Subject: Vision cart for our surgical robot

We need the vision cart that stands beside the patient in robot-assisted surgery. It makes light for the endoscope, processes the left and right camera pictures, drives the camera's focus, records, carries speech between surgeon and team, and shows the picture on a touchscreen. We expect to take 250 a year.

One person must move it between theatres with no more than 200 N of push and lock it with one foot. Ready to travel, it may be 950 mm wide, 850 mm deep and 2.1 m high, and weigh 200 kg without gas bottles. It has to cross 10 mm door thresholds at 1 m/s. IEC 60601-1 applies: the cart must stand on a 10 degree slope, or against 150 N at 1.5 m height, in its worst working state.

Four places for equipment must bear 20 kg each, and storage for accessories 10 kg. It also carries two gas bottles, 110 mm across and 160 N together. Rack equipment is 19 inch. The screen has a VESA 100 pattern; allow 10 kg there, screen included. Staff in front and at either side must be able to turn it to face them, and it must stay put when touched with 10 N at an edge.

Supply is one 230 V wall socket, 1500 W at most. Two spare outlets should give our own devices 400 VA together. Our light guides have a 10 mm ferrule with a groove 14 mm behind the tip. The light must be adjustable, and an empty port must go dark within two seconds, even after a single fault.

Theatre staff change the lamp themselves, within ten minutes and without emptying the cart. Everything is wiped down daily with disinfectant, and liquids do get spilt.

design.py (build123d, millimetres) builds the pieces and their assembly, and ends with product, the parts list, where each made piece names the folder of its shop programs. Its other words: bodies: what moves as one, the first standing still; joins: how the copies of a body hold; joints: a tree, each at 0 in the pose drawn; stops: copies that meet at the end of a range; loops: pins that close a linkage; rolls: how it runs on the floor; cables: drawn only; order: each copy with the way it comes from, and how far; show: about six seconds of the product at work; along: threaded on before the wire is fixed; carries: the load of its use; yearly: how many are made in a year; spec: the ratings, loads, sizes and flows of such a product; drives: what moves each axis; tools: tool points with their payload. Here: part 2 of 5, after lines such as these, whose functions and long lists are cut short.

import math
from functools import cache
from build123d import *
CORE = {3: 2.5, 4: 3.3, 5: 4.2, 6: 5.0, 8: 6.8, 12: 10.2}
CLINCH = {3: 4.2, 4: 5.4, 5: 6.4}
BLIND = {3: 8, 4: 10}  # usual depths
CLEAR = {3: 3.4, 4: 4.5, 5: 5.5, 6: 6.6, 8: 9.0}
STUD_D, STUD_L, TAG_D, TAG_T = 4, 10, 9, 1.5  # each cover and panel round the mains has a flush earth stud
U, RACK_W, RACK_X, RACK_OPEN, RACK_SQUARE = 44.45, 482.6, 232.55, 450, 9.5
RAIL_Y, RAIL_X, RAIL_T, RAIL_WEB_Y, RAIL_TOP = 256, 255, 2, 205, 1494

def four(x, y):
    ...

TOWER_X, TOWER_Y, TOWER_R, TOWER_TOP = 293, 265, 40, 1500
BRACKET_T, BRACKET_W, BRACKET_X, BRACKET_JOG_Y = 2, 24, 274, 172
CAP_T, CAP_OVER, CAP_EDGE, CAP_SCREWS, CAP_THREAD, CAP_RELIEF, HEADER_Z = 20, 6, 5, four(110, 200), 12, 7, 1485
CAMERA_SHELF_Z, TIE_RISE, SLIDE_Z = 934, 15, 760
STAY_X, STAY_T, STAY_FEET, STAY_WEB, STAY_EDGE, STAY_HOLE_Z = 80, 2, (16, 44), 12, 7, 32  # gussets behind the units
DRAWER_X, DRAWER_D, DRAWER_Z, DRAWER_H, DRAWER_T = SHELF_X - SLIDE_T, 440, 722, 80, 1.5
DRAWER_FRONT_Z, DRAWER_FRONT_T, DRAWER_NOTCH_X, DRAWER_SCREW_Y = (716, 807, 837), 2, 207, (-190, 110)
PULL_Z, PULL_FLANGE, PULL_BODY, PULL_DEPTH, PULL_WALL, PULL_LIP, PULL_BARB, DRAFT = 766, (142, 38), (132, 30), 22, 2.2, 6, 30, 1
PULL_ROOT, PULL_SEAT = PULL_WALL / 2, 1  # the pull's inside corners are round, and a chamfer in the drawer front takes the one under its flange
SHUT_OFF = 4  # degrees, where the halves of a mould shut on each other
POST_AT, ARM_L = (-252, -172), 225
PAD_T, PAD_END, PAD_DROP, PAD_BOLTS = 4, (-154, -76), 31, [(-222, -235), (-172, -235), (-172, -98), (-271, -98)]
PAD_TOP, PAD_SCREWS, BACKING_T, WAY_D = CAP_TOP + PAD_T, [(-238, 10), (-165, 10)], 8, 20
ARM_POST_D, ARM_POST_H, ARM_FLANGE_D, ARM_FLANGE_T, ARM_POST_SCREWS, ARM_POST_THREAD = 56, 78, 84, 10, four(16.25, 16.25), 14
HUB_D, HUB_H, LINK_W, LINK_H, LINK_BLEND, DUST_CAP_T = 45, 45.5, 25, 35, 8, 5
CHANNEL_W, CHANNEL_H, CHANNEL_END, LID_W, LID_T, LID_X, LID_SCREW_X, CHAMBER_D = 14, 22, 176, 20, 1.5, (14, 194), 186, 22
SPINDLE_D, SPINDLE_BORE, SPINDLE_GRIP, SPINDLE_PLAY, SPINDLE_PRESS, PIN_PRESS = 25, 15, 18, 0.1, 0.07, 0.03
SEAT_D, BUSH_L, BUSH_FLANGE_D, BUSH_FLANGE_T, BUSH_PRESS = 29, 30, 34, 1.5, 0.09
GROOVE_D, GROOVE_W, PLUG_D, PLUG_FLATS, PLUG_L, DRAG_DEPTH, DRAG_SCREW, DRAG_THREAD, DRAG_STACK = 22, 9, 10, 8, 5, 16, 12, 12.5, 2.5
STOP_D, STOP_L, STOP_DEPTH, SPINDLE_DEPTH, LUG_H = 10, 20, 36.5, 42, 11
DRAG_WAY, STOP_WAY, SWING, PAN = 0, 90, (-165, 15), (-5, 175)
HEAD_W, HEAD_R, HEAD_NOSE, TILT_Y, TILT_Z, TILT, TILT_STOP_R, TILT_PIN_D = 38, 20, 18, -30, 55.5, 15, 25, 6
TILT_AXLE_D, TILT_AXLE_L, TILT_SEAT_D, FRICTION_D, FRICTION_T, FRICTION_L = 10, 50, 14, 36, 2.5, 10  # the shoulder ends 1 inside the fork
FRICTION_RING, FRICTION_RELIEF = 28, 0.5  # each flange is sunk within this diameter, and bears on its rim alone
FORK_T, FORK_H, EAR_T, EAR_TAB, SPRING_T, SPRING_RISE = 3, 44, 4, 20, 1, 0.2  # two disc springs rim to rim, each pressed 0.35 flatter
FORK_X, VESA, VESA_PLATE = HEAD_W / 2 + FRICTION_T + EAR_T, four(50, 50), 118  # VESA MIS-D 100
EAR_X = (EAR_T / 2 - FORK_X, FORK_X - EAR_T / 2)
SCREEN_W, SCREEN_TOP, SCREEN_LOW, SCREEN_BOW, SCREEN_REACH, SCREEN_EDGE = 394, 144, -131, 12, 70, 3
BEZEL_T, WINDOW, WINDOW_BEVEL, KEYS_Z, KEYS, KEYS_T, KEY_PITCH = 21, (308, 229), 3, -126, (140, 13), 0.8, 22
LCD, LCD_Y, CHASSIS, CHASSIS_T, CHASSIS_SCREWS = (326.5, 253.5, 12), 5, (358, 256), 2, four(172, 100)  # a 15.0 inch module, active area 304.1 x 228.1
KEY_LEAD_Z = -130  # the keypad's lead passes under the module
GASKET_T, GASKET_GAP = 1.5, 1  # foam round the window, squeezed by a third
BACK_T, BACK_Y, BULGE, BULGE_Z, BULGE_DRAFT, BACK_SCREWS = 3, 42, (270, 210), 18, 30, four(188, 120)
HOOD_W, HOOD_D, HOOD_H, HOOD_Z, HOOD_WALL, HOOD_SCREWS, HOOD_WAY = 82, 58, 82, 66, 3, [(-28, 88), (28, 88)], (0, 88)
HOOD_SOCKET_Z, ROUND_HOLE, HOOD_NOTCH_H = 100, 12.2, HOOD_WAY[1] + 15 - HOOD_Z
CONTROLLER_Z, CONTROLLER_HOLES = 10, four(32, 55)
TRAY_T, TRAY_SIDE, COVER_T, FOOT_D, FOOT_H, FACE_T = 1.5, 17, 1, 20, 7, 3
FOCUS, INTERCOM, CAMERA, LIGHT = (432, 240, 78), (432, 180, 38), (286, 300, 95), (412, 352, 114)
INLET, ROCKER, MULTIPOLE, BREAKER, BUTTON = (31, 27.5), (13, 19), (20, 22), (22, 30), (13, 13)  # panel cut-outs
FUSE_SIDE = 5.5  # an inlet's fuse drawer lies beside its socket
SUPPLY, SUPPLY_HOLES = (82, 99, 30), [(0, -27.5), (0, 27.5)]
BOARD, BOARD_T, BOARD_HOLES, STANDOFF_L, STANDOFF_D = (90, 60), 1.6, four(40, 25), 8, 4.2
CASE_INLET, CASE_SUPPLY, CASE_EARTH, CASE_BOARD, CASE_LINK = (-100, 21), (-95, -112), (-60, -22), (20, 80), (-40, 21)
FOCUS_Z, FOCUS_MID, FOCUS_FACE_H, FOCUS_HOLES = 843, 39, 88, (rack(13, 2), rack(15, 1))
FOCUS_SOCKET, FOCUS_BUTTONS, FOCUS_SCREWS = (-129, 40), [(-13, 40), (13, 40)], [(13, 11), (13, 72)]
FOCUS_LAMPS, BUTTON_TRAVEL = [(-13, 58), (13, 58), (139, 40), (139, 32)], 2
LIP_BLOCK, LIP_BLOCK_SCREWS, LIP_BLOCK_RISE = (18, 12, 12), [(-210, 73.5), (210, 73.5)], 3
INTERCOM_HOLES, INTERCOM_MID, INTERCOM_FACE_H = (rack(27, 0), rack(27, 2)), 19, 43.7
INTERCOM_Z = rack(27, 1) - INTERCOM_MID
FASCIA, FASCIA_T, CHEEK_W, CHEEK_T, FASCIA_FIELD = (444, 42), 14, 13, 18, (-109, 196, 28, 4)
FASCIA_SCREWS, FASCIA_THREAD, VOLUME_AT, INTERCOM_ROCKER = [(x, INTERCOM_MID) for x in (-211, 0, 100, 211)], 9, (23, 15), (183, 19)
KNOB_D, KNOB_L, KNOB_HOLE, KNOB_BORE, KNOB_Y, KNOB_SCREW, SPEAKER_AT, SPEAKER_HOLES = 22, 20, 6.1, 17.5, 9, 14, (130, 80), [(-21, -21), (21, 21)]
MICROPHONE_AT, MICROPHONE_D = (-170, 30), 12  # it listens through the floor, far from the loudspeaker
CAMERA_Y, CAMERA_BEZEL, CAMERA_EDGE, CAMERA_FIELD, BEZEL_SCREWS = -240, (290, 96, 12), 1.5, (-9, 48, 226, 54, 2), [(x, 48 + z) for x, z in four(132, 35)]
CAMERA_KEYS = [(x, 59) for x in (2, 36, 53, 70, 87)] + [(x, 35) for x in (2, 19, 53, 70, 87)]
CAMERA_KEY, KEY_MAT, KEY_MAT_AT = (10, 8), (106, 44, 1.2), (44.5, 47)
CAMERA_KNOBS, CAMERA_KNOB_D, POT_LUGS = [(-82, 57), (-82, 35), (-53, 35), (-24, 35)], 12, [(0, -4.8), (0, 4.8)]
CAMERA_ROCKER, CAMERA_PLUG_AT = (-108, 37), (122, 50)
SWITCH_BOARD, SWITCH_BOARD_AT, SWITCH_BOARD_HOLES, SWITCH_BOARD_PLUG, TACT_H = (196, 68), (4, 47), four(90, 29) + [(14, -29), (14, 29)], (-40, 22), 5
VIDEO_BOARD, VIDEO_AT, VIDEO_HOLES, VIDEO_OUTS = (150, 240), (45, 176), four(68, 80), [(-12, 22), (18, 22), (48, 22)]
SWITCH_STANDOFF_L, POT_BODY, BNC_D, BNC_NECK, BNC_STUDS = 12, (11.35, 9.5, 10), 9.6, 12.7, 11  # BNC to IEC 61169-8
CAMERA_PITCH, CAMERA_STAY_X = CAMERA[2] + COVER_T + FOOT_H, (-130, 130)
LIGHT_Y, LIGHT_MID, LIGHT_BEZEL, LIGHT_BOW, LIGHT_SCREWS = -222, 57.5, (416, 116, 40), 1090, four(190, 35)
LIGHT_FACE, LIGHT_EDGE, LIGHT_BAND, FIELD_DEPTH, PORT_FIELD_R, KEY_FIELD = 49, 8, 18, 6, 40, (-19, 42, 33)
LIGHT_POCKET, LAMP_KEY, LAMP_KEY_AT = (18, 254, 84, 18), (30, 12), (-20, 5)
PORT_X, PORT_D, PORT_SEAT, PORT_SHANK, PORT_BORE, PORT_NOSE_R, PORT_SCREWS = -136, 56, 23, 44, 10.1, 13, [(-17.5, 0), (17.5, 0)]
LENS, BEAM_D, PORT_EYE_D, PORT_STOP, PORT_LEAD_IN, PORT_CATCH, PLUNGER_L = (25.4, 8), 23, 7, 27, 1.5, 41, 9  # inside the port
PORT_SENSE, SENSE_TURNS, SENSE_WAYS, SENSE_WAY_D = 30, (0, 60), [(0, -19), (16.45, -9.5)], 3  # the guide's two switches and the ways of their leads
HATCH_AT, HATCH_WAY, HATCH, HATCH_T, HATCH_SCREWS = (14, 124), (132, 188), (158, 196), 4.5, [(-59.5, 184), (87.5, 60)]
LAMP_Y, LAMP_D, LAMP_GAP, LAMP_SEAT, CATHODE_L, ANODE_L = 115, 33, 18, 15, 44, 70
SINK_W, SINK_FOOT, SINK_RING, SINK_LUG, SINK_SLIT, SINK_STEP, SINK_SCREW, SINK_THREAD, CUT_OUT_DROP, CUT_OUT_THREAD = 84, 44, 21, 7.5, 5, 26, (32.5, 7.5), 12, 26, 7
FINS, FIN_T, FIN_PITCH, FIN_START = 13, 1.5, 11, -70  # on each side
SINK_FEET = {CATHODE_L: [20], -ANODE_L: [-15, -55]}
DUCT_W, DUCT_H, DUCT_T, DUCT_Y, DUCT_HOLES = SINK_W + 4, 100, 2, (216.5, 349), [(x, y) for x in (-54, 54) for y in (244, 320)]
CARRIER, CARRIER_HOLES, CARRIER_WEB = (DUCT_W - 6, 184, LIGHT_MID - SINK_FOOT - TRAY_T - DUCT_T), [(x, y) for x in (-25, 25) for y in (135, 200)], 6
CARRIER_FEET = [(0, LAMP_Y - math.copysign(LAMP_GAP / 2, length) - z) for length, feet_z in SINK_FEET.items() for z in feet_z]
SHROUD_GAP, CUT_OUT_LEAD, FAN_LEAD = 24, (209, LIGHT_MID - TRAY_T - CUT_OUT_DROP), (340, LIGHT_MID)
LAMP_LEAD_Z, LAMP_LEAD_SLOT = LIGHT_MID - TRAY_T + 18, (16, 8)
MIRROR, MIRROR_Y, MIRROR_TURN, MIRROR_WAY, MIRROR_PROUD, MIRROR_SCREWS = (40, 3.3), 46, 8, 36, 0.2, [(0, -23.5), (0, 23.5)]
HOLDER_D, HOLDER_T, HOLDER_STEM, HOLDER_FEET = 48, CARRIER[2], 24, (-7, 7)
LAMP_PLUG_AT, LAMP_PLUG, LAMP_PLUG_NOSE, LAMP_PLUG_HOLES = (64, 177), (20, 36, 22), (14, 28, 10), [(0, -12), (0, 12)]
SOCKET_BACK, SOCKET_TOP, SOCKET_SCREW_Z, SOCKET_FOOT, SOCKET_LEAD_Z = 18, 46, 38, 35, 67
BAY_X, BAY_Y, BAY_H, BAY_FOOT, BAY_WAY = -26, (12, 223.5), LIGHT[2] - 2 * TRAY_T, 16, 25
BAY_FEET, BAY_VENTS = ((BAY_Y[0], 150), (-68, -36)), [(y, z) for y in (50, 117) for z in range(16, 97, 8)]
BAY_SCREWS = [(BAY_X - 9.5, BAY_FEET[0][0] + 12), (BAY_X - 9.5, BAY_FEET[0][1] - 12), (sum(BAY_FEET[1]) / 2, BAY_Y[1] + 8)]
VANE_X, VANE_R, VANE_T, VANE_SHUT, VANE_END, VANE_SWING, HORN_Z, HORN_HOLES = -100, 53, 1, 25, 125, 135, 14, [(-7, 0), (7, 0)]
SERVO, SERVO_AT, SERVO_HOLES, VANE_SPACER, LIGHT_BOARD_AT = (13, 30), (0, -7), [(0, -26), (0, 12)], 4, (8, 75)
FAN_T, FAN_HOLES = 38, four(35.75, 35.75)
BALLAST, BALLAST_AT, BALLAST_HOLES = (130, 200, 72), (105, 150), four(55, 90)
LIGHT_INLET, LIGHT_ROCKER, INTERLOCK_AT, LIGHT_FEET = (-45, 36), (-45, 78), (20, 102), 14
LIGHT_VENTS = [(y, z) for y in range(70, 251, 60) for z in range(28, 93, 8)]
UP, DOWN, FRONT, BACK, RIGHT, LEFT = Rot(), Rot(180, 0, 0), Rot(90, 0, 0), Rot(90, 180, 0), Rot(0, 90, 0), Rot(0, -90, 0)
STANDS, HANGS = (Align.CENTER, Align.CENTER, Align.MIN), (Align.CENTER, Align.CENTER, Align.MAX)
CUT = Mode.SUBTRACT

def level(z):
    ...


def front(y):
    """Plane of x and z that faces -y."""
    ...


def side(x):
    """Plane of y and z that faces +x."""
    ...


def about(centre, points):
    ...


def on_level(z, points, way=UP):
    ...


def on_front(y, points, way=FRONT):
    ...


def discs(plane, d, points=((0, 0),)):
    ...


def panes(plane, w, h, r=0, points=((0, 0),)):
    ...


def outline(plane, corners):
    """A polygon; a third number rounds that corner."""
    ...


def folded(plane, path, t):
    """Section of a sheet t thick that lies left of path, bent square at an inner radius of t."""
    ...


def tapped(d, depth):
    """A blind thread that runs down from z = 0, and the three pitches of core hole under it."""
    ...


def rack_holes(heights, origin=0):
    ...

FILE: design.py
def make_drawer_box():
    x, t = DRAWER_X, DRAWER_T
    with BuildPart() as part:
        extrude(folded(front(3 * t), [(-x, DRAWER_H), (-x, 0), (x, 0), (x, DRAWER_H)], t), 6 * t - DRAWER_D)
        extrude(folded(side(0), [(0, DRAWER_H), (0, 0), (DRAWER_D, 0), (DRAWER_D, DRAWER_H)], t), x - 3 * t, both=True)
        extrude(discs(side(0), CLEAR[4], [(y + RAIL_Y, SLIDE_Z - DRAWER_Z) for y in DRAWER_SCREW_Y]), x, both=True, mode=CUT)
        extrude(panes(front(0), PULL_BODY[0] + 6, PULL_BODY[1] + 6, 3, [(0, PULL_Z - DRAWER_Z)]), -t, mode=CUT)
    return part.part


def make_drawer_front():
    x, (low, notch, high) = RACK_W / 2, (z - DRAWER_Z for z in DRAWER_FRONT_Z)
    right = [(x, low, 2), (x, high, 2), (DRAWER_NOTCH_X, high, 2), (DRAWER_NOTCH_X, notch, 3)]
    with BuildPart() as part:
        extrude(outline(front(0), right + [(-u, v, r) for u, v, r in right[::-1]]), DRAWER_FRONT_T)
        extrude(panes(front(0), *PULL_BODY, 3, [(0, PULL_Z - DRAWER_Z)]), DRAWER_FRONT_T, mode=CUT)
        chamfer(part.faces().sort_by(Axis.Y)[0].inner_wires()[0].edges(), PULL_SEAT)
    return part.part


def barbs(length, half, wall, out=0.6):
    """Two snap barbs along x behind a panel, on a body that reaches half each way in y."""
    with BuildPart() as part:
        extrude(outline(side(0), [(half - 0.5, -wall), (half + out, -wall), (half + out, -wall - 0.6), (half - 0.5, -wall - 6)]), length / 2, both=True)
        mirror(about=Plane.XZ)
    return part.part


def pull_hollows():
    """The finger well of the drawer pull, and the slot behind its lip, which leans where it meets the well."""
    w, h = (size - 0.3 - 2 * PULL_WALL for size in PULL_BODY)
    with BuildPart() as well:
        extrude(panes(level(PULL_WALL), w, h - PULL_LIP, 1.5, [(0, -PULL_LIP / 2)]), -PULL_DEPTH, taper=DRAFT)
        fillet(well.edges().group_by(Axis.Z)[0], PULL_ROOT)
    with BuildPart() as slot:
        extrude(panes(level(0), w, h, 1.5), -PULL_DEPTH, taper=-DRAFT)
        fillet(slot.edges().group_by(Axis.Z)[-1], PULL_ROOT)
        split(bisect_by=Plane(Pos(0, h / 2 - PULL_LIP - 1) * Rot(-SHUT_OFF, 0, 0) * BACK))
    return well.part, slot.part


def make_drawer_pull():
    w, h = (size - 0.3 for size in PULL_BODY)
    with BuildPart() as part:
        extrude(panes(level(0), *PULL_FLANGE, 4), PULL_WALL, taper=2 * DRAFT)
        fillet(part.edges().group_by(Axis.Z)[-1], 1)
        extrude(panes(level(0), w, h, 3), -PULL_DEPTH, taper=DRAFT)
        fillet(part.faces().filter_by(Plane.XY).sort_by(Axis.Z)[1].inner_wires()[0].edges(), PULL_ROOT)
        add(barbs(PULL_BARB, h / 2, DRAWER_FRONT_T + 0.3, 0.8))
        add(pull_hollows(), mode=CUT)
    return part.part


# ---------------------------------------------------------------- arm
def make_arm_pad():
    x0, y0 = -TOWER_X - CAP_OVER - PAD_T - 0.5, -TOWER_Y - CAP_OVER - PAD_T
    x1, y1 = PAD_END
    xs, ys, drop = x0 + TOWER_R + CAP_OVER + 2, y0 + 2 * (TOWER_R + CAP_OVER), PAD_T - PAD_DROP
    with BuildPart() as part:
        extrude(outline(level(0), [(x0 + 11, y0 + 11, TOWER_R), (x1, y0 + 11), (x1, y1, 8), (x0 + 11, y1)]), PAD_T)
        extrude(folded(side(xs), [(y0 + 20, PAD_T), (y0, PAD_T), (y0, drop)], PAD_T), x1 - xs)
        extrude(folded(front(y1), [(x0 + 20, PAD_T), (x0, PAD_T), (x0, drop)], PAD_T), y1 - ys)
        for d, points in ((CLEAR[8], PAD_BOLTS), (CLEAR[5], about(POST_AT, ARM_POST_SCREWS)), (WAY_D, [POST_AT])):
            extrude(discs(level(0), d, points), PAD_T, mode=CUT)
        extrude(discs(front(y0), CLEAR[4], about((0, -CAP_T), PAD_SCREWS)), -PAD_T, mode=CUT)
    return part.part


def make_backing_plate():
    (x0, y0), (x1, y1), x2 = PAD_BOLTS[0], PAD_BOLTS[2], PAD_BOLTS[3][0]
    with BuildPart() as part:
        extrude(outline(level(0), [(x0 - 12, y0 - 10, 4), (x1 + 14, y0 - 10, 4), (x1 + 14, y1 + 14, 4), (x2 - 12, y1 + 14, 4), (x2 - 12, y1 - 44, 4), (x0 - 12, y1 - 44, 8)]), -BACKING_T)
        extrude(discs(level(0), 8, PAD_BOLTS), -BACKING_T, mode=CUT)
    return part.part


def radial(angle, depth, radius=ARM_POST_D / 2):
    """A place on a joint's housing, looking outward, so deep under its top face."""
    return Rot(0, 0, angle) * Pos(radius, 0, -depth) * RIGHT


def housing_bores(height):
    """What a joint's housing loses, down from its top face: the bush seat, and the holes for drag and stop."""
    wall = (ARM_POST_D - SEAT_D) / 2
    with BuildPart() as part:
        revolve(outline(Plane.XZ, [(0, 0), (SEAT_D / 2 + 0.5, 0), (SEAT_D / 2, -0.5), (SEAT_D / 2, -height), (0, -height)]))
        with Locations(radial(DRAG_WAY, DRAG_DEPTH)):
            Cylinder(DRAG_SCREW / 2, DRAG_THREAD, align=HANGS)
            Cylinder(CORE[DRAG_SCREW] / 2, wall + 2, align=HANGS)
        with Locations(radial(STOP_WAY, STOP_DEPTH)):
            Cylinder((STOP_D - PIN_PRESS) / 2, wall + 2, align=HANGS)
    return part.part


def make_arm_post():
    r, flange = ARM_POST_D / 2, ARM_FLANGE_D / 2
    with BuildPart() as part:
        revolve(outline(Plane.XZ, [(0, 0), (flange, 0), (flange, ARM_FLANGE_T - 1), (flange - 1, ARM_FLANGE_T), (r, ARM_FLANGE_T, 1), (r, ARM_POST_H - 2), (r - 2, ARM_POST_H), (0, ARM_POST_H)]))
        with Locations((0, 0, ARM_POST_H)):
            add(housing_bores(ARM_POST_H), mode=CUT)
        with Locations(*on_level(0, ARM_POST_SCREWS, DOWN)):
            add(tapped(5, ARM_POST_THREAD), mode=CUT)
    return part.part


def arm_outline():
    with BuildSketch() as sketch:
        Circle(HUB_D / 2)
        Rectangle(ARM_L, LINK_W, align=(Align.MIN, Align.CENTER))
        with Locations((ARM_L, 0)):
            Circle(ARM_POST_D / 2)
        fillet([v for v in sketch.vertices() if abs(abs(v.Y) - LINK_W / 2) < 0.01], LINK_BLEND)
    return sketch.sketch


def make_swing_arm():
    lid = (LID_X[1] + LID_X[0]) / 2
    with BuildPart() as part:
        extrude(level(HUB_H) * arm_outline(), -LINK_H)
        Cylinder(HUB_D / 2, HUB_H, align=STANDS)
        with Locations((ARM_L, 0)):
            Cylinder(ARM_POST_D / 2, HUB_H, align=STANDS)
        r = SPINDLE_D / 2
        revolve(outline(Plane.XZ, [(0, 0), (r + 0.5, 0), (r, 0.5), (r, SPINDLE_GRIP), (CHAMBER_D / 2, SPINDLE_GRIP), (CHAMBER_D / 2, HUB_H), (0, HUB_H)]), mode=CUT)
        with Locations((ARM_L, 0, HUB_H)):
            add(housing_bores(HUB_H), mode=CUT)
        # Cable channel under a flush lid
        extrude(panes(level(HUB_H), CHANNEL_END, CHANNEL_W, 5, [(CHANNEL_END / 2, 0)]), -CHANNEL_H, mode=CUT)
        extrude(panes(level(HUB_H), LID_X[1] - LID_X[0], LID_W, 5, [(lid, 0)]), -LID_T, mode=CUT)
        with Locations((LID_SCREW_X, 0, HUB_H - LID_T)):
            add(tapped(3, BLIND[3]), mode=CUT)
    return part.part


def make_channel_lid():
    with BuildPart() as part:
        extrude(panes(level(0), LID_X[1] - LID_X[0] - 0.4, LID_W - 0.4, 5, [(sum(LID_X) / 2, 0)]), LID_T)
        extrude(discs(level(0), CLEAR[3], [(LID_SCREW_X, 0)]), LID_T, mode=CUT)
        extrude(panes(level(0), 26, CHANNEL_W - 1, 4, [(CHANNEL_END - 14, 0)]), LID_T, mode=CUT)
    return part.part


def make_dust_cap():
    r, spigot = HUB_D / 2, (CHAMBER_D + SPINDLE_PRESS) / 2
    with BuildPart() as part:
        revolve(outline(Plane.XZ, [(0, -4), (spigot - 0.5, -4), (spigot, -3.5), (spigot, 0), (r, 0), (r, DUST_CAP_T - 1), (r - 1, DUST_CAP_T), (0, DUST_CAP_T)]))
    return part.part


def make_spindle():
    """About the top face of its housing. The stop pin meets the lug at each end of half a turn."""
    bore, run, press, groove = SPINDLE_BORE / 2, (SPINDLE_D - SPINDLE_PLAY) / 2, (SPINDLE_D + SPINDLE_PRESS) / 2, GROOVE_D / 2
    top, low, mid = BUSH_FLANGE_T + SPINDLE_GRIP, -SPINDLE_DEPTH, -DRAG_DEPTH
    with BuildPart() as part:
        revolve(outline(Plane.XZ, [(bore, low), (run - 1, low), (run, low + 1), (run, mid - GROOVE_W / 2), (groove, mid - GROOVE_W / 2), (groove, mid + GROOVE_W / 2), (run, mid + GROOVE_W / 2),
                                   (run, BUSH_FLANGE_T), (press, BUSH_FLANGE_T + 0.5), (press, top - 1), (press - 0.5, top), (bore, top)]))
        extrude(panes(level(low), 2 * SPINDLE_D, SPINDLE_D, 0, [(0, (STOP_D - SPINDLE_D) / 2)]), LUG_H, mode=CUT)
    return part.part


def bush(bore, seat, length, flange, thick):
    """Pressed in, it closes to its bore."""
    r, out = (bore + BUSH_PRESS) / 2, (seat + BUSH_PRESS) / 2
    with BuildPart() as part:
        revolve(outline(Plane.XZ, [(r, -length), (out - 0.5, -length), (out, 0.5 - length), (out, 0), (flange / 2, 0), (flange / 2, thick), (r, thick)]))
    return part.part


def bush_window():
    """The drag plug passes through it, and each keeps the other from turning."""
    return panes(Plane(radial(DRAG_WAY, DRAG_DEPTH, 0)), PLUG_FLATS + 0.2, PLUG_D + 0.5, 2.5)


def make_pivot_bush():
    with BuildPart() as part:
        add(bush(SPINDLE_D, SEAT_D, BUSH_L, BUSH_FLANGE_D, BUSH_FLANGE_T))
        extrude(bush_window(), SEAT_D, mode=CUT)
    return part.part


def make_friction_bush():
    r, floor = FRICTION_RING / 2, FRICTION_T - FRICTION_RELIEF
    with BuildPart() as part:
        add(bush(TILT_AXLE_D + 0.05, TILT_SEAT_D, FRICTION_L, FRICTION_D, FRICTION_T))
        revolve(outline(Plane.XZ, [(0, floor), (r - FRICTION_RELIEF, floor), (r, FRICTION_T), (0, FRICTION_T)]), mode=CUT)
    return part.part


def make_drag_plug():
    """Its saddle lies on the floor of the spindle's groove, and its flats between the groove's walls."""
    with BuildPart() as part:
        extrude(discs(level(PLUG_L), PLUG_D), -2 * PLUG_L)
        Box(PLUG_FLATS, 2 * PLUG_D, 2 * PLUG_L, mode=Mode.INTERSECT)
        extrude(discs(side(0), GROOVE_D, [(0, -GROOVE_D / 2)]), PLUG_D, both=True, mode=CUT)
    return part.part


def head_outline(plane):
    top = TILT_Z + HEAD_NOSE
    with BuildSketch(plane) as sketch:
        add(outline(Plane.XY, [(-HEAD_R, 0), (HEAD_R, 0), (HEAD_R, top, 30), (TILT_Y, top), (TILT_Y, TILT_Z - HEAD_NOSE), (-HEAD_R, TILT_Z - HEAD_NOSE, 8)]))
        with Locations((TILT_Y, TILT_Z)):
            Circle(HEAD_NOSE)
    return sketch.sketch


def make_pan_head():
    r = SPINDLE_D / 2
    with BuildPart() as part:
        extrude(head_outline(side(0)), HEAD_W / 2, both=True)
        revolve(outline(Plane.XZ, [(0, 0), (r + 0.5, 0), (r, 0.5), (r, SPINDLE_GRIP), (0, SPINDLE_GRIP)]), mode=CUT)
        extrude(discs(side(0), TILT_SEAT_D, [(TILT_Y, TILT_Z)]), HEAD_W, both=True, mode=CUT)
        extrude(discs(side(0), TILT_PIN_D - PIN_PRESS, [(TILT_Y + TILT_STOP_R, TILT_Z)]), HEAD_W, both=True, mode=CUT)
    return part.part


def make_tilt_ear():
    """About the tilt axis. Its tab is welded into the screen plate, and the stop pin runs in its arc."""
    root, end, play, h, tab = BACK_Y + FORK_T - SCREEN_REACH, TILT_STOP_R + 10, 0.4, FORK_H / 2, EAR_TAB / 2
    swing, half = TILT - math.degrees(play / 2 / TILT_STOP_R), [(root - FORK_T + 0.5, tab), (root, tab), (root, h), (end, h, 14)]
    with BuildPart() as part:
        extrude(outline(side(0), half + [(y, -z, *r) for y, z, *r in half[::-1]]), EAR_T / 2, both=True)
        with BuildSketch(side(0)):
            Circle(TILT_AXLE_D / 2)
            with BuildLine() as arc:
                CenterArc((0, 0), TILT_STOP_R, -swing, 2 * swing)
            SlotArc(arc.line.edge(), TILT_PIN_D + play)
        extrude(amount=EAR_T, both=True, mode=CUT)
    return part.part


def make_screen_plate():
    with BuildPart() as part:
        extrude(panes(front(0), VESA_PLATE, VESA_PLATE, 8), -FORK_T)
        extrude(discs(front(0), CLEAR[4], VESA), -FORK_T, mode=CUT)
        extrude(panes(front(0), EAR_T + 0.2, EAR_TAB + 0.2, 0, [(x, 0) for x in EAR_X]), -FORK_T, mode=CUT)
    return part.part


# ---------------------------------------------------------------- screen
def screen_outline(plane):
    x = SCREEN_W / 2
    with BuildSketch(plane) as sketch:
        with BuildLine():
            Polyline((x, SCREEN_LOW), (x, SCREEN_TOP), (-x, SCREEN_TOP), (-x, SCREEN_LOW))
            ThreePointArc((-x, SCREEN_LOW), (0, SCREEN_LOW - SCREEN_BOW), (x, SCREEN_LOW))
        make_face()
        fillet(sketch.vertices(), SCREEN_EDGE + 1)
    return sketch.sketch


def make_screen_bezel():
    seat = LCD_Y + LCD[2]
    with BuildPart() as part:
        extrude(screen_outline(front(0)), BEZEL_T, dir=(0, 1, 0))
        fillet(part.edges().group_by(Axis.Y)[0], SCREEN_EDGE)
        extrude(panes(front(0), *WINDOW, 4), -BEZEL_T, mode=CUT)
        extrude(panes(front(0), *(size + 2 * WINDOW_BEVEL for size in WINDOW), 4 + WINDOW_BEVEL), -WINDOW_BEVEL, taper=45, mode=CUT)
        extrude(panes(front(0), KEYS[0] + 0.6, KEYS[1] + 0.6, 3, [(0, KEYS_Z)]), -KEYS_T, mode=CUT)
        extrude(panes(front(0), 16, 6, 3, [(0, KEY_LEAD_Z + 0.5)]), -BEZEL_T, mode=CUT)
        extrude(panes(front(LCD_Y - GASKET_GAP), LCD[0] + 1, LCD[1] + 1, 4.5), -BEZEL_T, mode=CUT)
        extrude(panes(front(seat), CHASSIS[0] + 1, CHASSIS[1] + 1, 6), -BEZEL_T, mode=CUT)
        with Locations(*on_front(seat, CHASSIS_SCREWS, BACK), *on_front(BEZEL_T, BACK_SCREWS, BACK)):
            add(tapped(3, BLIND[3]), mode=CUT)
    return part.part


def make_display_gasket():
    with BuildPart() as part:
        extrude(panes(front(0), *LCD[:2], 4), -GASKET_T)
        extrude(panes(front(0), WINDOW[0] + 2, WINDOW[1] + 2, 5), -GASKET_T, mode=CUT)
    return part.part


def make_screen_chassis():
    with BuildPart() as part:
        extrude(panes(front(0), *CHASSIS, 6), -CHASSIS_T)
        for d, points in ((CLEAR[3], CHASSIS_SCREWS), (7.1, VESA), (STANDOFF_D, about((0, CONTROLLER_Z), CONTROLLER_HOLES))):
            extrude(discs(front(0), d, points), -CHASSIS_T, mode=CUT)
        extrude(panes(front(0), 24, 40, 5, [(-85, 0)]), -CHASSIS_T, mode=CUT)
    return part.part


def bulge(inset):
    """The rear cover of the screen filled solid; with an inset, the tool that it is formed over."""
    lean = inset * math.tan(math.radians(90 - BULGE_DRAFT) / 2)
    flange = BEZEL_T + BACK_T - inset
    with BuildPart() as part:
        extrude(panes(front(flange), SCREEN_W + 40, SCREEN_W - 50), 8)
        extrude(panes(front(flange), *(size - 2 * lean for size in BULGE), 30 - lean, [(0, BULGE_Z)]), BEZEL_T + BACK_T - BACK_Y, taper=BULGE_DRAFT)
        fillet(part.edges().group_by(Axis.Y)[-1], 8 - inset)
        fillet([e for e in part.edges() if abs(e.center().Y - flange) < 0.01 and abs(e.center().X) < BULGE[0] / 2 + 1 and abs(e.center().Z) < SCREEN_TOP], 4 + inset)
    return part.part


def make_screen_back():
    with BuildPart() as part:
        add(bulge(0))
        add(bulge(BACK_T), mode=CUT)
        extrude(screen_outline(front(BEZEL_T)), BACK_Y, dir=(0, 1, 0), mode=Mode.INTERSECT)
        for d, points in ((CLEAR[3], BACK_SCREWS + HOOD_SCREWS), (CLEAR[4], VESA), (24, [HOOD_WAY])):
            extrude(discs(front(0), d, points), -BACK_Y, mode=CUT)
    return part.part


def hood_block(inset):
    """The cable hood filled solid; with an inset, the room in it."""
    x, y = HOOD_W / 2 - inset, HOOD_D - inset
    with BuildPart() as part:
        extrude(outline(level(0), [(-x, inset, 6 - inset), (x, inset, 6 - inset), (x, y, 10 - inset), (-x, y, 10 - inset)]), HOOD_H - inset, taper=DRAFT)
        fillet(part.edges().group_by(Axis.Z)[-1], 4 - inset)
    return part.part


def hood_inserts():
    return [Rot(-DRAFT, 0, 0) * Pos(x, 0, z - HOOD_Z) * FRONT for x, z in HOOD_SCREWS]


def hood_socket():
    return Pos(0, HOOD_D, 0) * Rot(DRAFT, 0, 0) * Pos(0, 0, HOOD_SOCKET_Z - HOOD_Z) * BACK


def hood_notch():
    """The leads pass through it into the screen."""
    return outline(front(0), [(-15, 0), (15, 0), (13, HOOD_NOTCH_H, 3), (-13, HOOD_NOTCH_H, 3)])


def make_cable_hood(drilled=True):
    """Carries the screen's one socket, for power, video and touch, and covers its leads."""
    with BuildPart() as part:
        add(hood_block(0))
        add(hood_block(HOOD_WALL), mode=CUT)
        extrude(hood_notch(), -2 * HOOD_WALL, mode=CUT)
        if drilled:
            with Locations(*hood_inserts()):
                Hole(2, 2 * HOOD_WALL)
            with Locations(hood_socket()):
                Hole(ROUND_HOLE / 2, 2 * HOOD_WALL)
    return part.part


# ---------------------------------------------------------------- cases of the units
def cover_screws(size):
    return [(25, 11), (size[1] - 25, 11)]


def from_rear(size, point):
    """A point on the floor, given from the rear wall."""
    return (point[0], size[1] + point[1])


def stay_holes(xs, foot=FOOT_H):
    return [(x, STAY_HOLE_Z - foot) for x in xs]


def feet(size, inset=28):
    return about((0, size[1] / 2), four(size[0] / 2 - 28, size[1] / 2 - inset))


def tray(size, inlet=CASE_INLET):
    """Floor, front and rear wall, and two low flanges for the cover; with the mains inlet (IEC 60320 C14) and the earth stud."""
    (w, d, h), t = size, TRAY_T
    x, root = w / 2, 2 * t + 1.5
    with BuildPart() as part:
        extrude(folded(side(0), [(0, 10), (0, 0), (d, 0), (d, 10)], t), x - root, both=True)
        extrude(folded(front(root), [(-x, TRAY_SIDE), (-x, 0), (x, 0), (x, TRAY_SIDE)], t), 2 * root - d)
        for y in (t, d):
            extrude(outline(front(y), [(-x + 0.3, root), (x - 0.3, root), (x - 0.3, h - 0.3, 2), (-x + 0.3, h - 0.3, 2)]), t)
        extrude(discs(side(0), CLINCH[3], cover_screws(size)), x, both=True, mode=CUT)
        extrude(panes(front(d), *INLET, 0, about(inlet, [(FUSE_SIDE, 0)])), t, mode=CUT)
        extrude(discs(level(0), STUD_D, [from_rear(size, CASE_EARTH)]), t, mode=CUT)
    return part.part

def cover(size):
    w, d, h = size
    x = w / 2 + COVER_T
    with BuildPart() as part:
        extrude(folded(front(0), [(x, 0), (x, h + COVER_T), (-x, h + COVER_T), (-x, 0)], COVER_T), -d)
        extrude(discs(side(0), CLEAR[3], cover_screws(size)), x, both=True, mode=CUT)
        extrude(discs(level(h), STUD_D, [from_rear(size, CASE_EARTH)]), COVER_T, mode=CUT)
    return part.part


def rack_tray(size):
    """A tray for the supply, one board and the link to the surgeon's console."""
    with BuildPart() as part:
        add(tray(size))
        extrude(discs(level(0), CLEAR[3], about(from_rear(size, CASE_SUPPLY), SUPPLY_HOLES)), TRAY_T, mode=CUT)
        extrude(discs(level(0), STANDOFF_D, about(CASE_BOARD, BOARD_HOLES)), TRAY_T, mode=CUT)
        extrude(discs(front(size[1]), ROUND_HOLE, [CASE_LINK]), TRAY_T, mode=CUT)
    return part.part


def bare_board(size, holes):
    with BuildPart() as part:
        extrude(panes(level(0), *size), BOARD_T)
        extrude(discs(level(0), 3.2, holes), BOARD_T, mode=CUT)
    return part.part


def make_focus_tray():
    with BuildPart() as part:
        add(rack_tray(FOCUS))
        for d, points in ((CLINCH[3], FOCUS_SCREWS), (CLEAR[3], LIP_BLOCK_SCREWS), (ROUND_HOLE, [FOCUS_SOCKET]), (6, FOCUS_LAMPS)):
            extrude(discs(front(0), d, points), -TRAY_T, mode=CUT)
        extrude(panes(front(0), BUTTON[0] + 5, BUTTON[1] + 5, 1, FOCUS_BUTTONS), -TRAY_T, mode=CUT)
    return part.part


def make_focus_cover():
    return cover(FOCUS)


def make_focus_face():
    with BuildPart() as part:
        extrude(panes(front(0), RACK_W, FOCUS_FACE_H, 2, [(0, FOCUS_MID)]), FACE_T)
        for d, points in ((CLEAR[6], rack_holes(FOCUS_HOLES, FOCUS_Z)), (CLEAR[3], FOCUS_SCREWS + LIP_BLOCK_SCREWS), (ROUND_HOLE, [FOCUS_SOCKET]), (3.1, FOCUS_LAMPS)):
            extrude(discs(front(0), d, points), FACE_T, mode=CUT)
        extrude(panes(front(0), *BUTTON, 0, FOCUS_BUTTONS), FACE_T, mode=CUT)
    return part.part


def make_lip_block():
    with BuildPart() as part:
        extrude(panes(front(0), *LIP_BLOCK[:2], 0, [(0, LIP_BLOCK_RISE)]), LIP_BLOCK[2])
        with Locations(BACK):
            add(tapped(3, BLIND[3]), mode=CUT)
    return part.part


def make_focus_board():
    return bare_board(BOARD, BOARD_HOLES)


def make_intercom_tray():
    with BuildPart() as part:
        add(rack_tray(INTERCOM))
        for d, points in ((CLEAR[3], FASCIA_SCREWS), (10.2, [VOLUME_AT])):
            extrude(discs(front(0), d, points), -TRAY_T, mode=CUT)
        extrude(panes(front(0), ROCKER[0] + 3, ROCKER[1] + 1, 1, [INTERCOM_ROCKER]), -TRAY_T, mode=CUT)
        extrude(discs(level(0), CLEAR[3], about(SPEAKER_AT, SPEAKER_HOLES)), TRAY_T, mode=CUT)
        extrude(discs(level(0), MICROPHONE_D, [MICROPHONE_AT]), TRAY_T, mode=CUT)
        extrude(panes(level(0), 30, 3, 1.5, about(SPEAKER_AT, [(0, 6 * k) for k in range(-2, 3)])), TRAY_T, mode=CUT)
    return part.part


def make_intercom_cover():
    return cover(INTERCOM)


def make_intercom_face():
    with BuildPart() as part:
        extrude(panes(front(0), RACK_W, INTERCOM_FACE_H, 2, [(0, INTERCOM_MID)]), FACE_T)
        for d, points in ((CLEAR[3], FASCIA_SCREWS), (10.2, [VOLUME_AT]), (CLEAR[6], rack_holes(INTERCOM_HOLES, INTERCOM_Z))):
            extrude(discs(front(0), d, points), FACE_T, mode=CUT)
        extrude(panes(front(0), ROCKER[0] + 3, ROCKER[1] + 1, 1, [INTERCOM_ROCKER]), FACE_T, mode=CUT)
    return part.part


def make_intercom_fascia():
    x, w, h, depth = FASCIA_FIELD
    with BuildPart() as part:
        extrude(panes(front(0), *FASCIA, 2, [(0, INTERCOM_MID)]), CHEEK_T)
        extrude(panes(front(-FASCIA_T), FASCIA[0] - 2 * CHEEK_W, 2 * FASCIA[1], 0, [(0, INTERCOM_MID)]), CHEEK_T, mode=CUT)
        extrude(panes(front(-FASCIA_T), w, h, 3, [(x, INTERCOM_MID)]), -depth, mode=CUT)
        extrude(discs(front(0), KNOB_D + 1, [VOLUME_AT]), FASCIA_T, mode=CUT)
        extrude(panes(front(0), *ROCKER, 0, [INTERCOM_ROCKER]), FASCIA_T, mode=CUT)
        extrude(panes(front(0), ROCKER[0] + 8, ROCKER[1] + 6, 3, [INTERCOM_ROCKER]), FASCIA_T - TRAY_T, mode=CUT)
        with Locations(*on_front(0, FASCIA_SCREWS, BACK)):
            add(tapped(3, FASCIA_THREAD), mode=CUT)
    return part.part


def make_volume_knob():
    r = KNOB_D / 2
    with BuildPart() as part:
        revolve(outline(Plane.XZ, [(KNOB_HOLE / 2, 0), (r, 0), (r, KNOB_L - 1.5), (r - 1.5, KNOB_L), (0, KNOB_L), (0, KNOB_BORE), (KNOB_HOLE / 2, KNOB_BORE)]))
        extrude(discs(front(0), 3, [(0, KNOB_SCREW)]), r, mode=CUT)
    return part.part


def make_intercom_board():
    return bare_board(BOARD, BOARD_HOLES)


def make_camera_tray():
    d = CAMERA[1]
    with BuildPart() as part:
        add(tray(CAMERA))
        for size, points in ((CLEAR[3], BEZEL_SCREWS), (CAMERA_KNOB_D + 1, CAMERA_KNOBS), (STANDOFF_D, about(SWITCH_BOARD_AT, SWITCH_BOARD_HOLES))):
            extrude(discs(front(0), size, points), -TRAY_T, mode=CUT)
        for (w, h), points in ((ROCKER, [CAMERA_ROCKER]), (MULTIPOLE, [CAMERA_PLUG_AT])):
            extrude(panes(front(0), w + 4, h + 4, 1, points), -TRAY_T, mode=CUT)
        extrude(panes(front(0), CAMERA_KEY[0] + 4, CAMERA_KEY[1] + 8, 1, CAMERA_KEYS), -TRAY_T, mode=CUT)  # the web of the key mat flexes into these
        extrude(discs(level(0), CLEAR[3], about(from_rear(CAMERA, CASE_SUPPLY), SUPPLY_HOLES)), TRAY_T, mode=CUT)
        extrude(discs(level(0), CLEAR[3], about(VIDEO_AT, VIDEO_HOLES)), TRAY_T, mode=CUT)
        extrude(discs(front(d), BNC_NECK + 0.3, VIDEO_OUTS), TRAY_T, mode=CUT)
        extrude(discs(front(d), CLINCH[3], stay_holes(CAMERA_STAY_X)), TRAY_T, mode=CUT)
        extrude(panes(front(d), 60, 4, 2, [(x, z) for x in (-70, 0, 70) for z in (62, 70, 78)]), TRAY_T, mode=CUT)
    return part.part


def make_camera_cover():
    return cover(CAMERA)


def make_camera_bezel():
    (w, h, t), (x, z, field_w, field_h, depth) = CAMERA_BEZEL, CAMERA_FIELD
    with BuildPart() as part:
        extrude(panes(front(0), w, h, 3, [(0, h / 2)]), t)
        chamfer(part.edges().group_by(Axis.Y)[0], CAMERA_EDGE)
        extrude(panes(front(-t), field_w, field_h, 4, [(x, z)]), -depth, mode=CUT)
        extrude(discs(front(0), CAMERA_KNOB_D + 1, CAMERA_KNOBS), t, mode=CUT)
        extrude(panes(front(0), CAMERA_KEY[0] + 1, CAMERA_KEY[1] + 1, 2, CAMERA_KEYS), t, mode=CUT)
        extrude(panes(front(0), KEY_MAT[0] + 0.6, KEY_MAT[1] + 0.6, 4, [KEY_MAT_AT]), KEY_MAT[2], mode=CUT)
        for (cut_w, cut_h), point, face in ((ROCKER, CAMERA_ROCKER, t - depth), (MULTIPOLE, CAMERA_PLUG_AT, t)):
            extrude(panes(front(0), cut_w, cut_h, 0, [point]), t, mode=CUT)
            extrude(panes(front(0), cut_w + 8, cut_h + 6, 3, [point]), face - TRAY_T, mode=CUT)
        with Locations(*on_front(0, BEZEL_SCREWS, BACK)):
            add(tapped(3, BLIND[3]), mode=CUT)
    return part.part


def make_key_mat():
    """Ten keys on a web, each with a plunger that works its switch."""
    keys = [(x - KEY_MAT_AT[0], z - KEY_MAT_AT[1]) for x, z in CAMERA_KEYS]
    with BuildPart() as key:
        loft([panes(level(0), *CAMERA_KEY, 2), panes(level(CAMERA_BEZEL[2] + 0.5), CAMERA_KEY[0] - 0.4, CAMERA_KEY[1] - 0.4, 1.8)], ruled=True)
        Cone(2.1, 2.5, SWITCH_STANDOFF_L - TACT_H - 0.3, align=HANGS)
    with BuildPart() as part:
        extrude(panes(level(0), *KEY_MAT[:2], 4), KEY_MAT[2])
        with Locations(*keys):
            add(key.part)
    return part.part


def make_switch_board():
    lugs = [lug for knob in CAMERA_KNOBS for lug in about(tuple(Vector(knob) - Vector(SWITCH_BOARD_AT)), POT_LUGS)]
    with BuildPart() as part:
        add(bare_board(SWITCH_BOARD, SWITCH_BOARD_HOLES))
        extrude(discs(level(0), 2.8, lugs), BOARD_T, mode=CUT)
    return part.part


def light_board_place():
    return Pos(*LIGHT_BOARD_AT) * Rot(0, 0, -90)


def light_board_holes():
    return [tuple((light_board_place() * Pos(*hole)).position)[:2] for hole in BOARD_HOLES]


def socket_feet():
    return about((LAMP_PLUG_AT[0] + SOCKET_FOOT, LAMP_PLUG_AT[1]), LAMP_PLUG_HOLES)


def make_light_tray():
    d, axis, pivot, floor = LIGHT[1], (PORT_X, LIGHT_MID), (VANE_X, LIGHT_MID), (PORT_X, 0)
    grille = [(PORT_X, LIGHT_MID + z, 2 * math.sqrt(37 ** 2 - z ** 2) // 1) for z in range(-32, 33, 8)]
    with BuildPart() as part:
        add(tray(LIGHT, LIGHT_INLET))
        for size, points in ((CLEAR[4], about((0, LIGHT_MID), LIGHT_SCREWS)), (CLEAR[3], about(axis, PORT_SCREWS) + about(pivot, SERVO_HOLES)), (BEAM_D, [axis]),
                             (2 * SENSE_WAY_D, about(axis, SENSE_WAYS)), (14, about((0, LIGHT_MID), [LAMP_KEY_AT]))):
            extrude(discs(front(0), size, points), -TRAY_T, mode=CUT)
        extrude(panes(front(0), SERVO[0] + 0.6, SERVO[1] + 0.6, 0, about(pivot, [SERVO_AT])), -TRAY_T, mode=CUT)
        for size, points in ((CLEAR[4], about(BALLAST_AT, BALLAST_HOLES)), (CLINCH[3], about(floor, DUCT_HOLES + socket_feet()) + BAY_SCREWS), (CLINCH[4], about(floor, HATCH_SCREWS)),
                             (STANDOFF_D, light_board_holes())):
            extrude(discs(level(0), size, points), TRAY_T, mode=CUT)
        extrude(panes(level(0), *HATCH_WAY, 4, about(floor, [HATCH_AT])), TRAY_T, mode=CUT)
        for size, points in ((CLEAR[4], about(axis, FAN_HOLES)), (CLINCH[3], stay_holes((-STAY_X, STAY_X))), (CLEAR[3], about(INTERLOCK_AT, [(-11, 0), (11, 0)]))):
            extrude(discs(front(d), size, points), TRAY_T, mode=CUT)
        for x, z, length in grille:
            extrude(panes(front(d), length, 6, 3, [(x, z)]), TRAY_T, mode=CUT)
        extrude(panes(front(d), *ROCKER, 0, [LIGHT_ROCKER]), TRAY_T, mode=CUT)
    return part.part


def make_light_cover():
    """Air comes in at the right, far from the fan's outlet, and cools the ballast on its way to the lamp."""
    with BuildPart() as part:
        add(cover(LIGHT))
        extrude(panes(side(LIGHT[0] / 2), 50, 5, 2.5, LIGHT_VENTS), COVER_T, mode=CUT)
    return part.part


def make_attenuator_vane():
    """Shuts the beam as drawn; as it turns, a widening slot lets more and more through. Behind the mirror it takes up 4 W, and its hub runs 25 K warm."""
    polar, beam, middle = lambda r, angle: tuple(Vector(r, 0).rotate(Axis.Z, angle))[:2], VANE_X - PORT_X, (VANE_SHUT + VANE_END) / 2
    with BuildPart() as part:
        with BuildSketch():
            with BuildLine():
                Polyline(polar(VANE_R, -VANE_SHUT), (0, 0), polar(beam - 13, VANE_END))
                ThreePointArc(polar(beam - 13, VANE_END), polar(beam - 6.5, middle), polar(beam, VANE_SHUT))
                ThreePointArc(polar(beam, VANE_SHUT), polar(beam + 6.5, middle), polar(beam + 13, VANE_END))
                Line(polar(beam + 13, VANE_END), polar(VANE_R, VANE_END))
                ThreePointArc(polar(VANE_R, VANE_END), polar(VANE_R, middle), polar(VANE_R, -VANE_SHUT))
            make_face()
            Circle(12)
            add(discs(Plane.XY, CLEAR[3], HORN_HOLES), mode=CUT)
        extrude(amount=VANE_T)
    return part.part


def make_attenuator_board():
    return bare_board(BOARD, BOARD_HOLES)


def light_fields(plane):
    """The two sunken fields of the light source's bezel, which run out at its ends."""
    (x, r, end), out = KEY_FIELD, LIGHT_BEZEL[0] / 2 + 12
    with BuildSketch(plane) as sketch:
        with Locations((PORT_X, 0)):
            Circle(PORT_FIELD_R)
            Rectangle(out + PORT_X, 2 * PORT_FIELD_R, align=(Align.MAX, Align.CENTER))
        with BuildLine():
            ThreePointArc((x, r), (x - r, 0), (x, -r))
            TangentArc((x, -r), (out, -end), tangent=(1, 0))
            Line((out, -end), (out, end))
            TangentArc((x, r), (out, end), tangent=(1, 0))
        make_face()
    return sketch.sketch


def light_section():
    """Half of the bezel's section at its middle, as depth from its back and height: face, rounded edge, band."""
    _, h, t = LIGHT_BEZEL
    return [(t, 0), (t, LIGHT_FACE, LIGHT_EDGE), (t - LIGHT_BAND, h / 2), (-5, h / 2)]


def make_light_bezel():
    w, h, t = LIGHT_BEZEL
    half = [(-depth, z, *r) for depth, z, *r in light_section()[1:]]
    bow = Axis((0, LIGHT_BOW - t, 0), (0, 0, 1))
    with BuildPart() as fields:
        extrude(light_fields(front(0)), t + 1, dir=(0, -1, 0))
        with Locations(bow.position):
            Cylinder(LIGHT_BOW - FIELD_DEPTH, 2 * h, mode=CUT)
    with BuildPart() as part:
        revolve(outline(side(0), half + [(y, -z, *r) for y, z, *r in half[::-1]]).rotate(bow, -15), bow, 30)
        extrude(panes(front(0), w, h + 2), t + 1, mode=Mode.INTERSECT)
        add(fields.part, mode=CUT)
        extrude(discs(front(-PORT_SEAT), PORT_D + 1, [(PORT_X, 0)]), t, mode=CUT)
        extrude(discs(front(0), PORT_SHANK + 0.4, [(PORT_X, 0)]), t, mode=CUT)
        extrude(panes(front(0), *LIGHT_POCKET[1:3], 10, [(LIGHT_POCKET[0], 0)]), LIGHT_POCKET[3], mode=CUT)
        extrude(panes(front(0), *LAMP_KEY, 3, [LAMP_KEY_AT]), t, mode=CUT)
        with Locations(*on_front(0, LIGHT_SCREWS, BACK)):
            add(tapped(4, BLIND[4]), mode=CUT)
    return part.part


def sense_places(out=0.0):
    """Places of the guide's switches, so far from the port's axis, looking outward. Both holes fall outward, so that nothing runs in."""
    return [Rot(0, 0, turn) * Pos(0, -out, PORT_SENSE) * FRONT for turn in SENSE_TURNS]


def make_light_port():
    """The lens gathers the beam onto the stop of the light guide's ferrule: 10 h9, with a V groove 14 behind its tip. From below a ball
    catch holds that groove with about 18 N, and two switches feel the ferrule at the stop."""
    shank, r, lens, bore, nose, mouth = PORT_SHANK / 2, PORT_D / 2, LENS[0] / 2 + 0.05, PORT_BORE / 2, PORT_NOSE_R, PORT_SEAT + 24
    lead_in = [(bore + PORT_LEAD_IN * math.tan(math.radians(30)), mouth), (bore, mouth - PORT_LEAD_IN)]
    with BuildPart() as part:
        revolve(outline(Plane.XZ, [(lens, 0), (shank - 0.5, 0), (shank, 0.5), (shank, PORT_SEAT), (r, PORT_SEAT), (r, PORT_SEAT + 11), (r - 3, PORT_SEAT + 14), (nose, PORT_SEAT + 14),
                                   (nose, mouth - 2), (nose - 2, mouth), *lead_in, (bore, PORT_STOP), (PORT_EYE_D / 2, PORT_STOP), (PORT_EYE_D / 2, PORT_STOP - 2),
                                   (bore, PORT_STOP - 2), (BEAM_D / 2, LENS[1]), (lens, LENS[1])]))
        extrude(discs(front(0), 4, [(0, PORT_CATCH)]), r, mode=CUT)
        with Locations(*sense_places()):
            Cylinder(2, bore + PLUNGER_L + 2, align=STANDS, mode=CUT)
        with Locations(*sense_places(bore + PLUNGER_L + 1)):
            Cylinder(CLEAR[4] / 2, r, align=STANDS, mode=CUT)
        extrude(discs(level(0), SENSE_WAY_D, SENSE_WAYS), PORT_SENSE, mode=CUT)
        with Locations(*on_level(0, PORT_SCREWS, DOWN)):
            add(tapped(3, BLIND[3]), mode=CUT)
    return part.part


def sink_section():
    """As extruded: radial fins that fill the shroud, round a ring with a forked lug on top and a foot."""
    with BuildSketch() as sketch:
        with PolarLocations(0, FINS, FIN_START, (FINS - 1) * FIN_PITCH, endpoint=True):
            Rectangle(SINK_W, FIN_T, align=(Align.MIN, Align.CENTER))
        mirror(about=Plane.YZ)
        Rectangle(2 * SINK_LUG, SINK_W, align=(Align.CENTER, Align.MIN))
        add(panes(Plane.XY, SINK_W, SINK_W, 6), mode=Mode.INTERSECT)
        Circle(SINK_RING)
        Rectangle(8, SINK_FOOT, align=(Align.CENTER, Align.MAX))
        add(panes(Plane.XY, SINK_SLIT + 1, SINK_W, 0, [(0, SINK_RING + SINK_W / 2)]), mode=CUT)
        Circle(LAMP_D / 2 - 0.4, mode=CUT)
    return sketch.sketch


def sink_step():
    """Room in the fins for the terminal and its screw."""
    return panes(level(0), SINK_W, SINK_W, 2.5, [(SINK_LUG + SINK_W / 2, SINK_STEP + SINK_W / 2)])


def sink_lug(length):
    return Pos(SINK_LUG, SINK_SCREW[0], math.copysign(SINK_SCREW[1], length)) * RIGHT


def sink_feet(length):
    return [Pos(0, -SINK_FOOT, z) * FRONT for z in SINK_FEET[length]]


def cut_out_seat():
    return Pos(0, -CUT_OUT_DROP, -ANODE_L) * DOWN


def heat_sink(length):
    """From the face at the lamp, toward the front if length is positive."""
    seat = math.copysign(LAMP_SEAT, length)
    with BuildPart() as part:
        extrude(sink_section(), length, dir=(0, 0, 1))
        extrude(discs(level(0), LAMP_D), seat, mode=CUT)
        extrude(sink_step(), seat, mode=CUT)
        extrude(panes(level(0), SINK_SLIT, SINK_W, 0, [(0, SINK_W / 2)]), length, mode=CUT)
        with Locations(sink_lug(length)):
            Cylinder(CLEAR[3] / 2, SINK_LUG, align=HANGS, mode=CUT)
            Cylinder(1.5, 2 * SINK_LUG, align=HANGS, mode=CUT)
        with Locations(*sink_feet(length)):
            add(tapped(4, SINK_THREAD), mode=CUT)
    return part.part


def make_lamp_heat_sink():
    """On the anode, which gives two thirds of the heat and stays near earth: 0.10 m2, about 95 C at 20 l/s. The thermal cut-out is screwed into its end."""
    with BuildPart() as part:
        add(heat_sink(-ANODE_L))
        with Locations(cut_out_seat()):
            add(tapped(4, CUT_OUT_THREAD), mode=CUT)
    return part.part


def make_cathode_heat_sink():
    """It takes the igniter's 25 kV: every way through air or along a seam to earthed metal is 33 or more (IEC 60664-1). The gap to the anode's sink is the lamp's own ceramic."""
    return heat_sink(CATHODE_L)


def mirror_place():
    """On the beam's axis, looking at the lamp."""
    return Pos(0, MIRROR_Y, LIGHT_MID - TRAY_T) * Rot(0, 0, MIRROR_TURN) * BACK


def holder_feet():
    return [Pos(x, -SINK_FOOT, 0) * FRONT for x in HOLDER_FEET]


def carrier_sinkings():
    """For the screws of the heat sinks and of the mirror's holder."""
    return CARRIER_FEET + [tuple((mirror_place() * foot).position)[:2] for foot in holder_feet()]


def make_mirror_holder():
    """Two silicone washers press the mirror into its seat."""
    with BuildPart() as part:
        with BuildSketch() as sketch:
            Circle(HOLDER_D / 2)
            Rectangle(HOLDER_STEM, SINK_FOOT, align=(Align.CENTER, Align.MAX))
            with Locations(MIRROR_SCREWS[1]):
                Circle(6)
            fillet([v for v in sketch.vertices() if abs(Vector(v).length - HOLDER_D / 2) < 0.01 and abs(v.Y) > 1], 4)
        extrude(amount=HOLDER_T / 2, both=True)
        extrude(discs(level(HOLDER_T / 2), MIRROR[0] + 0.4), MIRROR_PROUD - MIRROR[1], mode=CUT)
        for d, points in ((MIRROR_WAY, [(0, 0)]), (3, MIRROR_SCREWS)):
            extrude(discs(level(0), d, points), HOLDER_T, both=True, mode=CUT)
        with Locations(*holder_feet()):
            add(tapped(4, SINK_THREAD), mode=CUT)
    return part.part


def make_lamp_carrier():
    """Insulates the two heat sinks, which are the lamp's terminals, and clamps the shroud's flanges on the hatch. All its screws are PEEK."""
    with BuildPart() as part:
        extrude(panes(level(0), *CARRIER[:2], 0, [(0, HATCH_AT[1])]), CARRIER[2])
        extrude(discs(level(0), CLEAR[4], carrier_sinkings()), CARRIER[2], mode=CUT)
        extrude(discs(level(0), 9, carrier_sinkings()), CARRIER[2] - CARRIER_WEB, mode=CUT)
        extrude(discs(level(0), 4, CARRIER_HOLES), CARRIER[2], mode=CUT)
    return part.part


def make_lamp_hatch():
    """Its step centres the module in the tray's floor."""
    with BuildPart() as part:
        extrude(panes(level(-TRAY_T), *HATCH, 6, [HATCH_AT]), -HATCH_T)
        extrude(panes(level(0), HATCH_WAY[0] - 0.6, HATCH_WAY[1] - 0.6, 4, [HATCH_AT]), -TRAY_T)
        chamfer(part.edges().group_by(Axis.Z)[-1], 0.5)
        for d, points in ((CLEAR[4], HATCH_SCREWS + CARRIER_HOLES), (CLEAR[3], about(LAMP_PLUG_AT, LAMP_PLUG_HOLES))):
            extrude(discs(level(0), d, points), -TRAY_T - HATCH_T, mode=CUT)
    return part.part


def make_lamp_shroud():
    """Stands 2 off the fins, so that the air has no other way, and insulates them: it wraps under the carrier with no seam beside them, and runs 30 past the cathode's sink."""
    x, gap, t = DUCT_W / 2, SHROUD_GAP / 2, DUCT_T
    with BuildPart() as part:
        extrude(folded(front(HATCH_AT[1]), [(-gap, t), (-x, t), (-x, DUCT_H), (x, DUCT_H), (x, t), (gap, t)], t), CARRIER[1] / 2, both=True)
        extrude(discs(level(0), CLEAR[4], CARRIER_HOLES), t, mode=CUT)
        extrude(panes(side(x), *LAMP_LEAD_SLOT, LAMP_LEAD_SLOT[1] / 2, [(LAMP_Y, LAMP_LEAD_Z)]), t, mode=CUT)
        extrude(discs(side(x), 5, [CUT_OUT_LEAD]), t, mode=CUT)
    return part.part


def make_bay_wall():
    """Runs from the front wall round the lamp's socket to the duct. Air passes its slots and the servo's leads its front edge, but a 12 mm finger neither."""
    (start, end), t, ((y0, y1), (x0, x1)) = BAY_Y, TRAY_T, BAY_FEET
    with BuildPart() as part:
        extrude(folded(level(3 * t), [(BAY_X, start), (BAY_X, end), (PORT_X + DUCT_W / 2 + DUCT_T + 0.5, end)], t), BAY_H - 3 * t)
        extrude(folded(front(y0), [(BAY_X - BAY_FOOT, 0), (BAY_X, 0), (BAY_X, 4 * t)], t), y0 - y1)
        extrude(folded(side(x0), [(end - t, 4 * t), (end - t, 0), (end - t + BAY_FOOT, 0)], t), x1 - x0)
        extrude(panes(side(BAY_X), 60, 5, 2.5, BAY_VENTS), -t, mode=CUT)
        extrude(discs(side(BAY_X), BAY_WAY, [(LAMP_PLUG_AT[1], SOCKET_LEAD_Z)]), -t, mode=CUT)
        extrude(discs(level(0), CLEAR[3], BAY_SCREWS), t, mode=CUT)
    return part.part


def make_socket_bracket():
    """About the lamp's plug."""
    with BuildPart() as part:
        extrude(folded(front(0), [(SOCKET_BACK, SOCKET_TOP), (SOCKET_BACK, 0), (SOCKET_FOOT + 7, 0)], BRACKET_T), 20, both=True)
        extrude(discs(side(SOCKET_BACK), CLEAR[3], [(y, SOCKET_SCREW_Z) for _, y in LAMP_PLUG_HOLES]), BRACKET_T, mode=CUT)
        extrude(discs(level(0), CLEAR[3], about((SOCKET_FOOT, 0), LAMP_PLUG_HOLES)), BRACKET_T, mode=CUT)
    return part.part


def make_lamp_duct():
    """Runs from the lamp's shroud over the fan to the rear wall, so that the fan draws only through the fins."""
    x, foot = DUCT_W / 2, DUCT_HOLES[-1][0] + 7
    with BuildPart() as part:
        extrude(folded(front(DUCT_Y[0]), [(-foot, 0), (-x, 0), (-x, DUCT_H), (x, DUCT_H), (x, 0), (foot, 0)], DUCT_T), DUCT_Y[0] - DUCT_Y[1])
        extrude(discs(level(0), CLEAR[3], DUCT_HOLES), DUCT_T, mode=CUT)
        extrude(discs(side(x), 5, [FAN_LEAD]), DUCT_T, mode=CUT)
    return part.part


# ---------------------------------------------------------------- bought parts
HEADS = {"ISO7380": {3: (5.7, 1.65), 4: (7.6, 2.2), 5: (9.5, 2.75), 6: (10.5, 3.3), 8: (14, 4.4)}, "ISO4762": {3: (5.5, 3), 4: (7, 4), 5: (8.5, 5), 6: (10, 6), 8: (13, 8)}}


def hexagon(plane, flats, angle=0):
    with BuildSketch(plane) as sketch:
        RegularPolygon(flats / 2, 6, major_radius=False, rotation=angle)
    return sketch.sketch


def make_screw(standard, d, length):
    with BuildPart() as part:
        Cylinder(d / 2, length, align=HANGS)
        top = 0
        if standard == "ISO4017":
            extrude(hexagon(level(0), 13), 5.3)
            return part.part
        if standard == "ISO10642":
            Cone(d / 2, 1.12 * d, 0.62 * d, align=HANGS)
        if standard in HEADS:
            head, top = HEADS[standard][d]
            Cylinder(head / 2, top, align=STANDS)
            fillet(part.edges().group_by(Axis.Z)[-1], 0.8 * top if standard == "ISO7380" else 0.1 * d)
        extrude(hexagon(level(top), 0.55 * d), -0.35 * d, mode=CUT)
    return part.part


def make_ring(bore, d, height, start=0.0):
    with BuildPart() as part:
        revolve(outline(Plane.XZ, [(bore / 2, start), (d / 2, start), (d / 2, start + height), (bore / 2, start + height)]))
    return part.part


def make_nut(d, flats, height):
    with BuildPart() as part:
        extrude(hexagon(level(0), flats), height)
        Hole(d / 2, height)
    return part.part


def turned(*steps):
    """A round part from (diameter, z from, z to); a negative diameter is a hollow."""
    with BuildPart() as part:
        for d, low, high in steps:
            extrude(discs(level(low), abs(d)), high - low, mode=Mode.ADD if d > 0 else CUT)
    return part.part


def make_cage_nut():
    with BuildPart() as part:
        extrude(panes(level(0), 13, 12, 1), 6)
        extrude(panes(level(0), RACK_SQUARE, RACK_SQUARE - 0.4), -RAIL_T)
        extrude(panes(level(0), RACK_SQUARE - 1, RACK_SQUARE), -RAIL_T, mode=CUT)
        extrude(panes(level(0), RACK_SQUARE, 1, 0, [(0, -4.05), (0, 4.05)]), -RAIL_T)
        Hole(3, 6)
    return part.part


def make_disc_spring():
    with BuildPart() as part:
        under = [(4.1, SPRING_RISE), (6, SPRING_RISE), (9, 0), (10, 0)]
        revolve(outline(Plane.XZ, under + [(r, z + SPRING_T) for r, z in under[::-1]]))
    return part.part
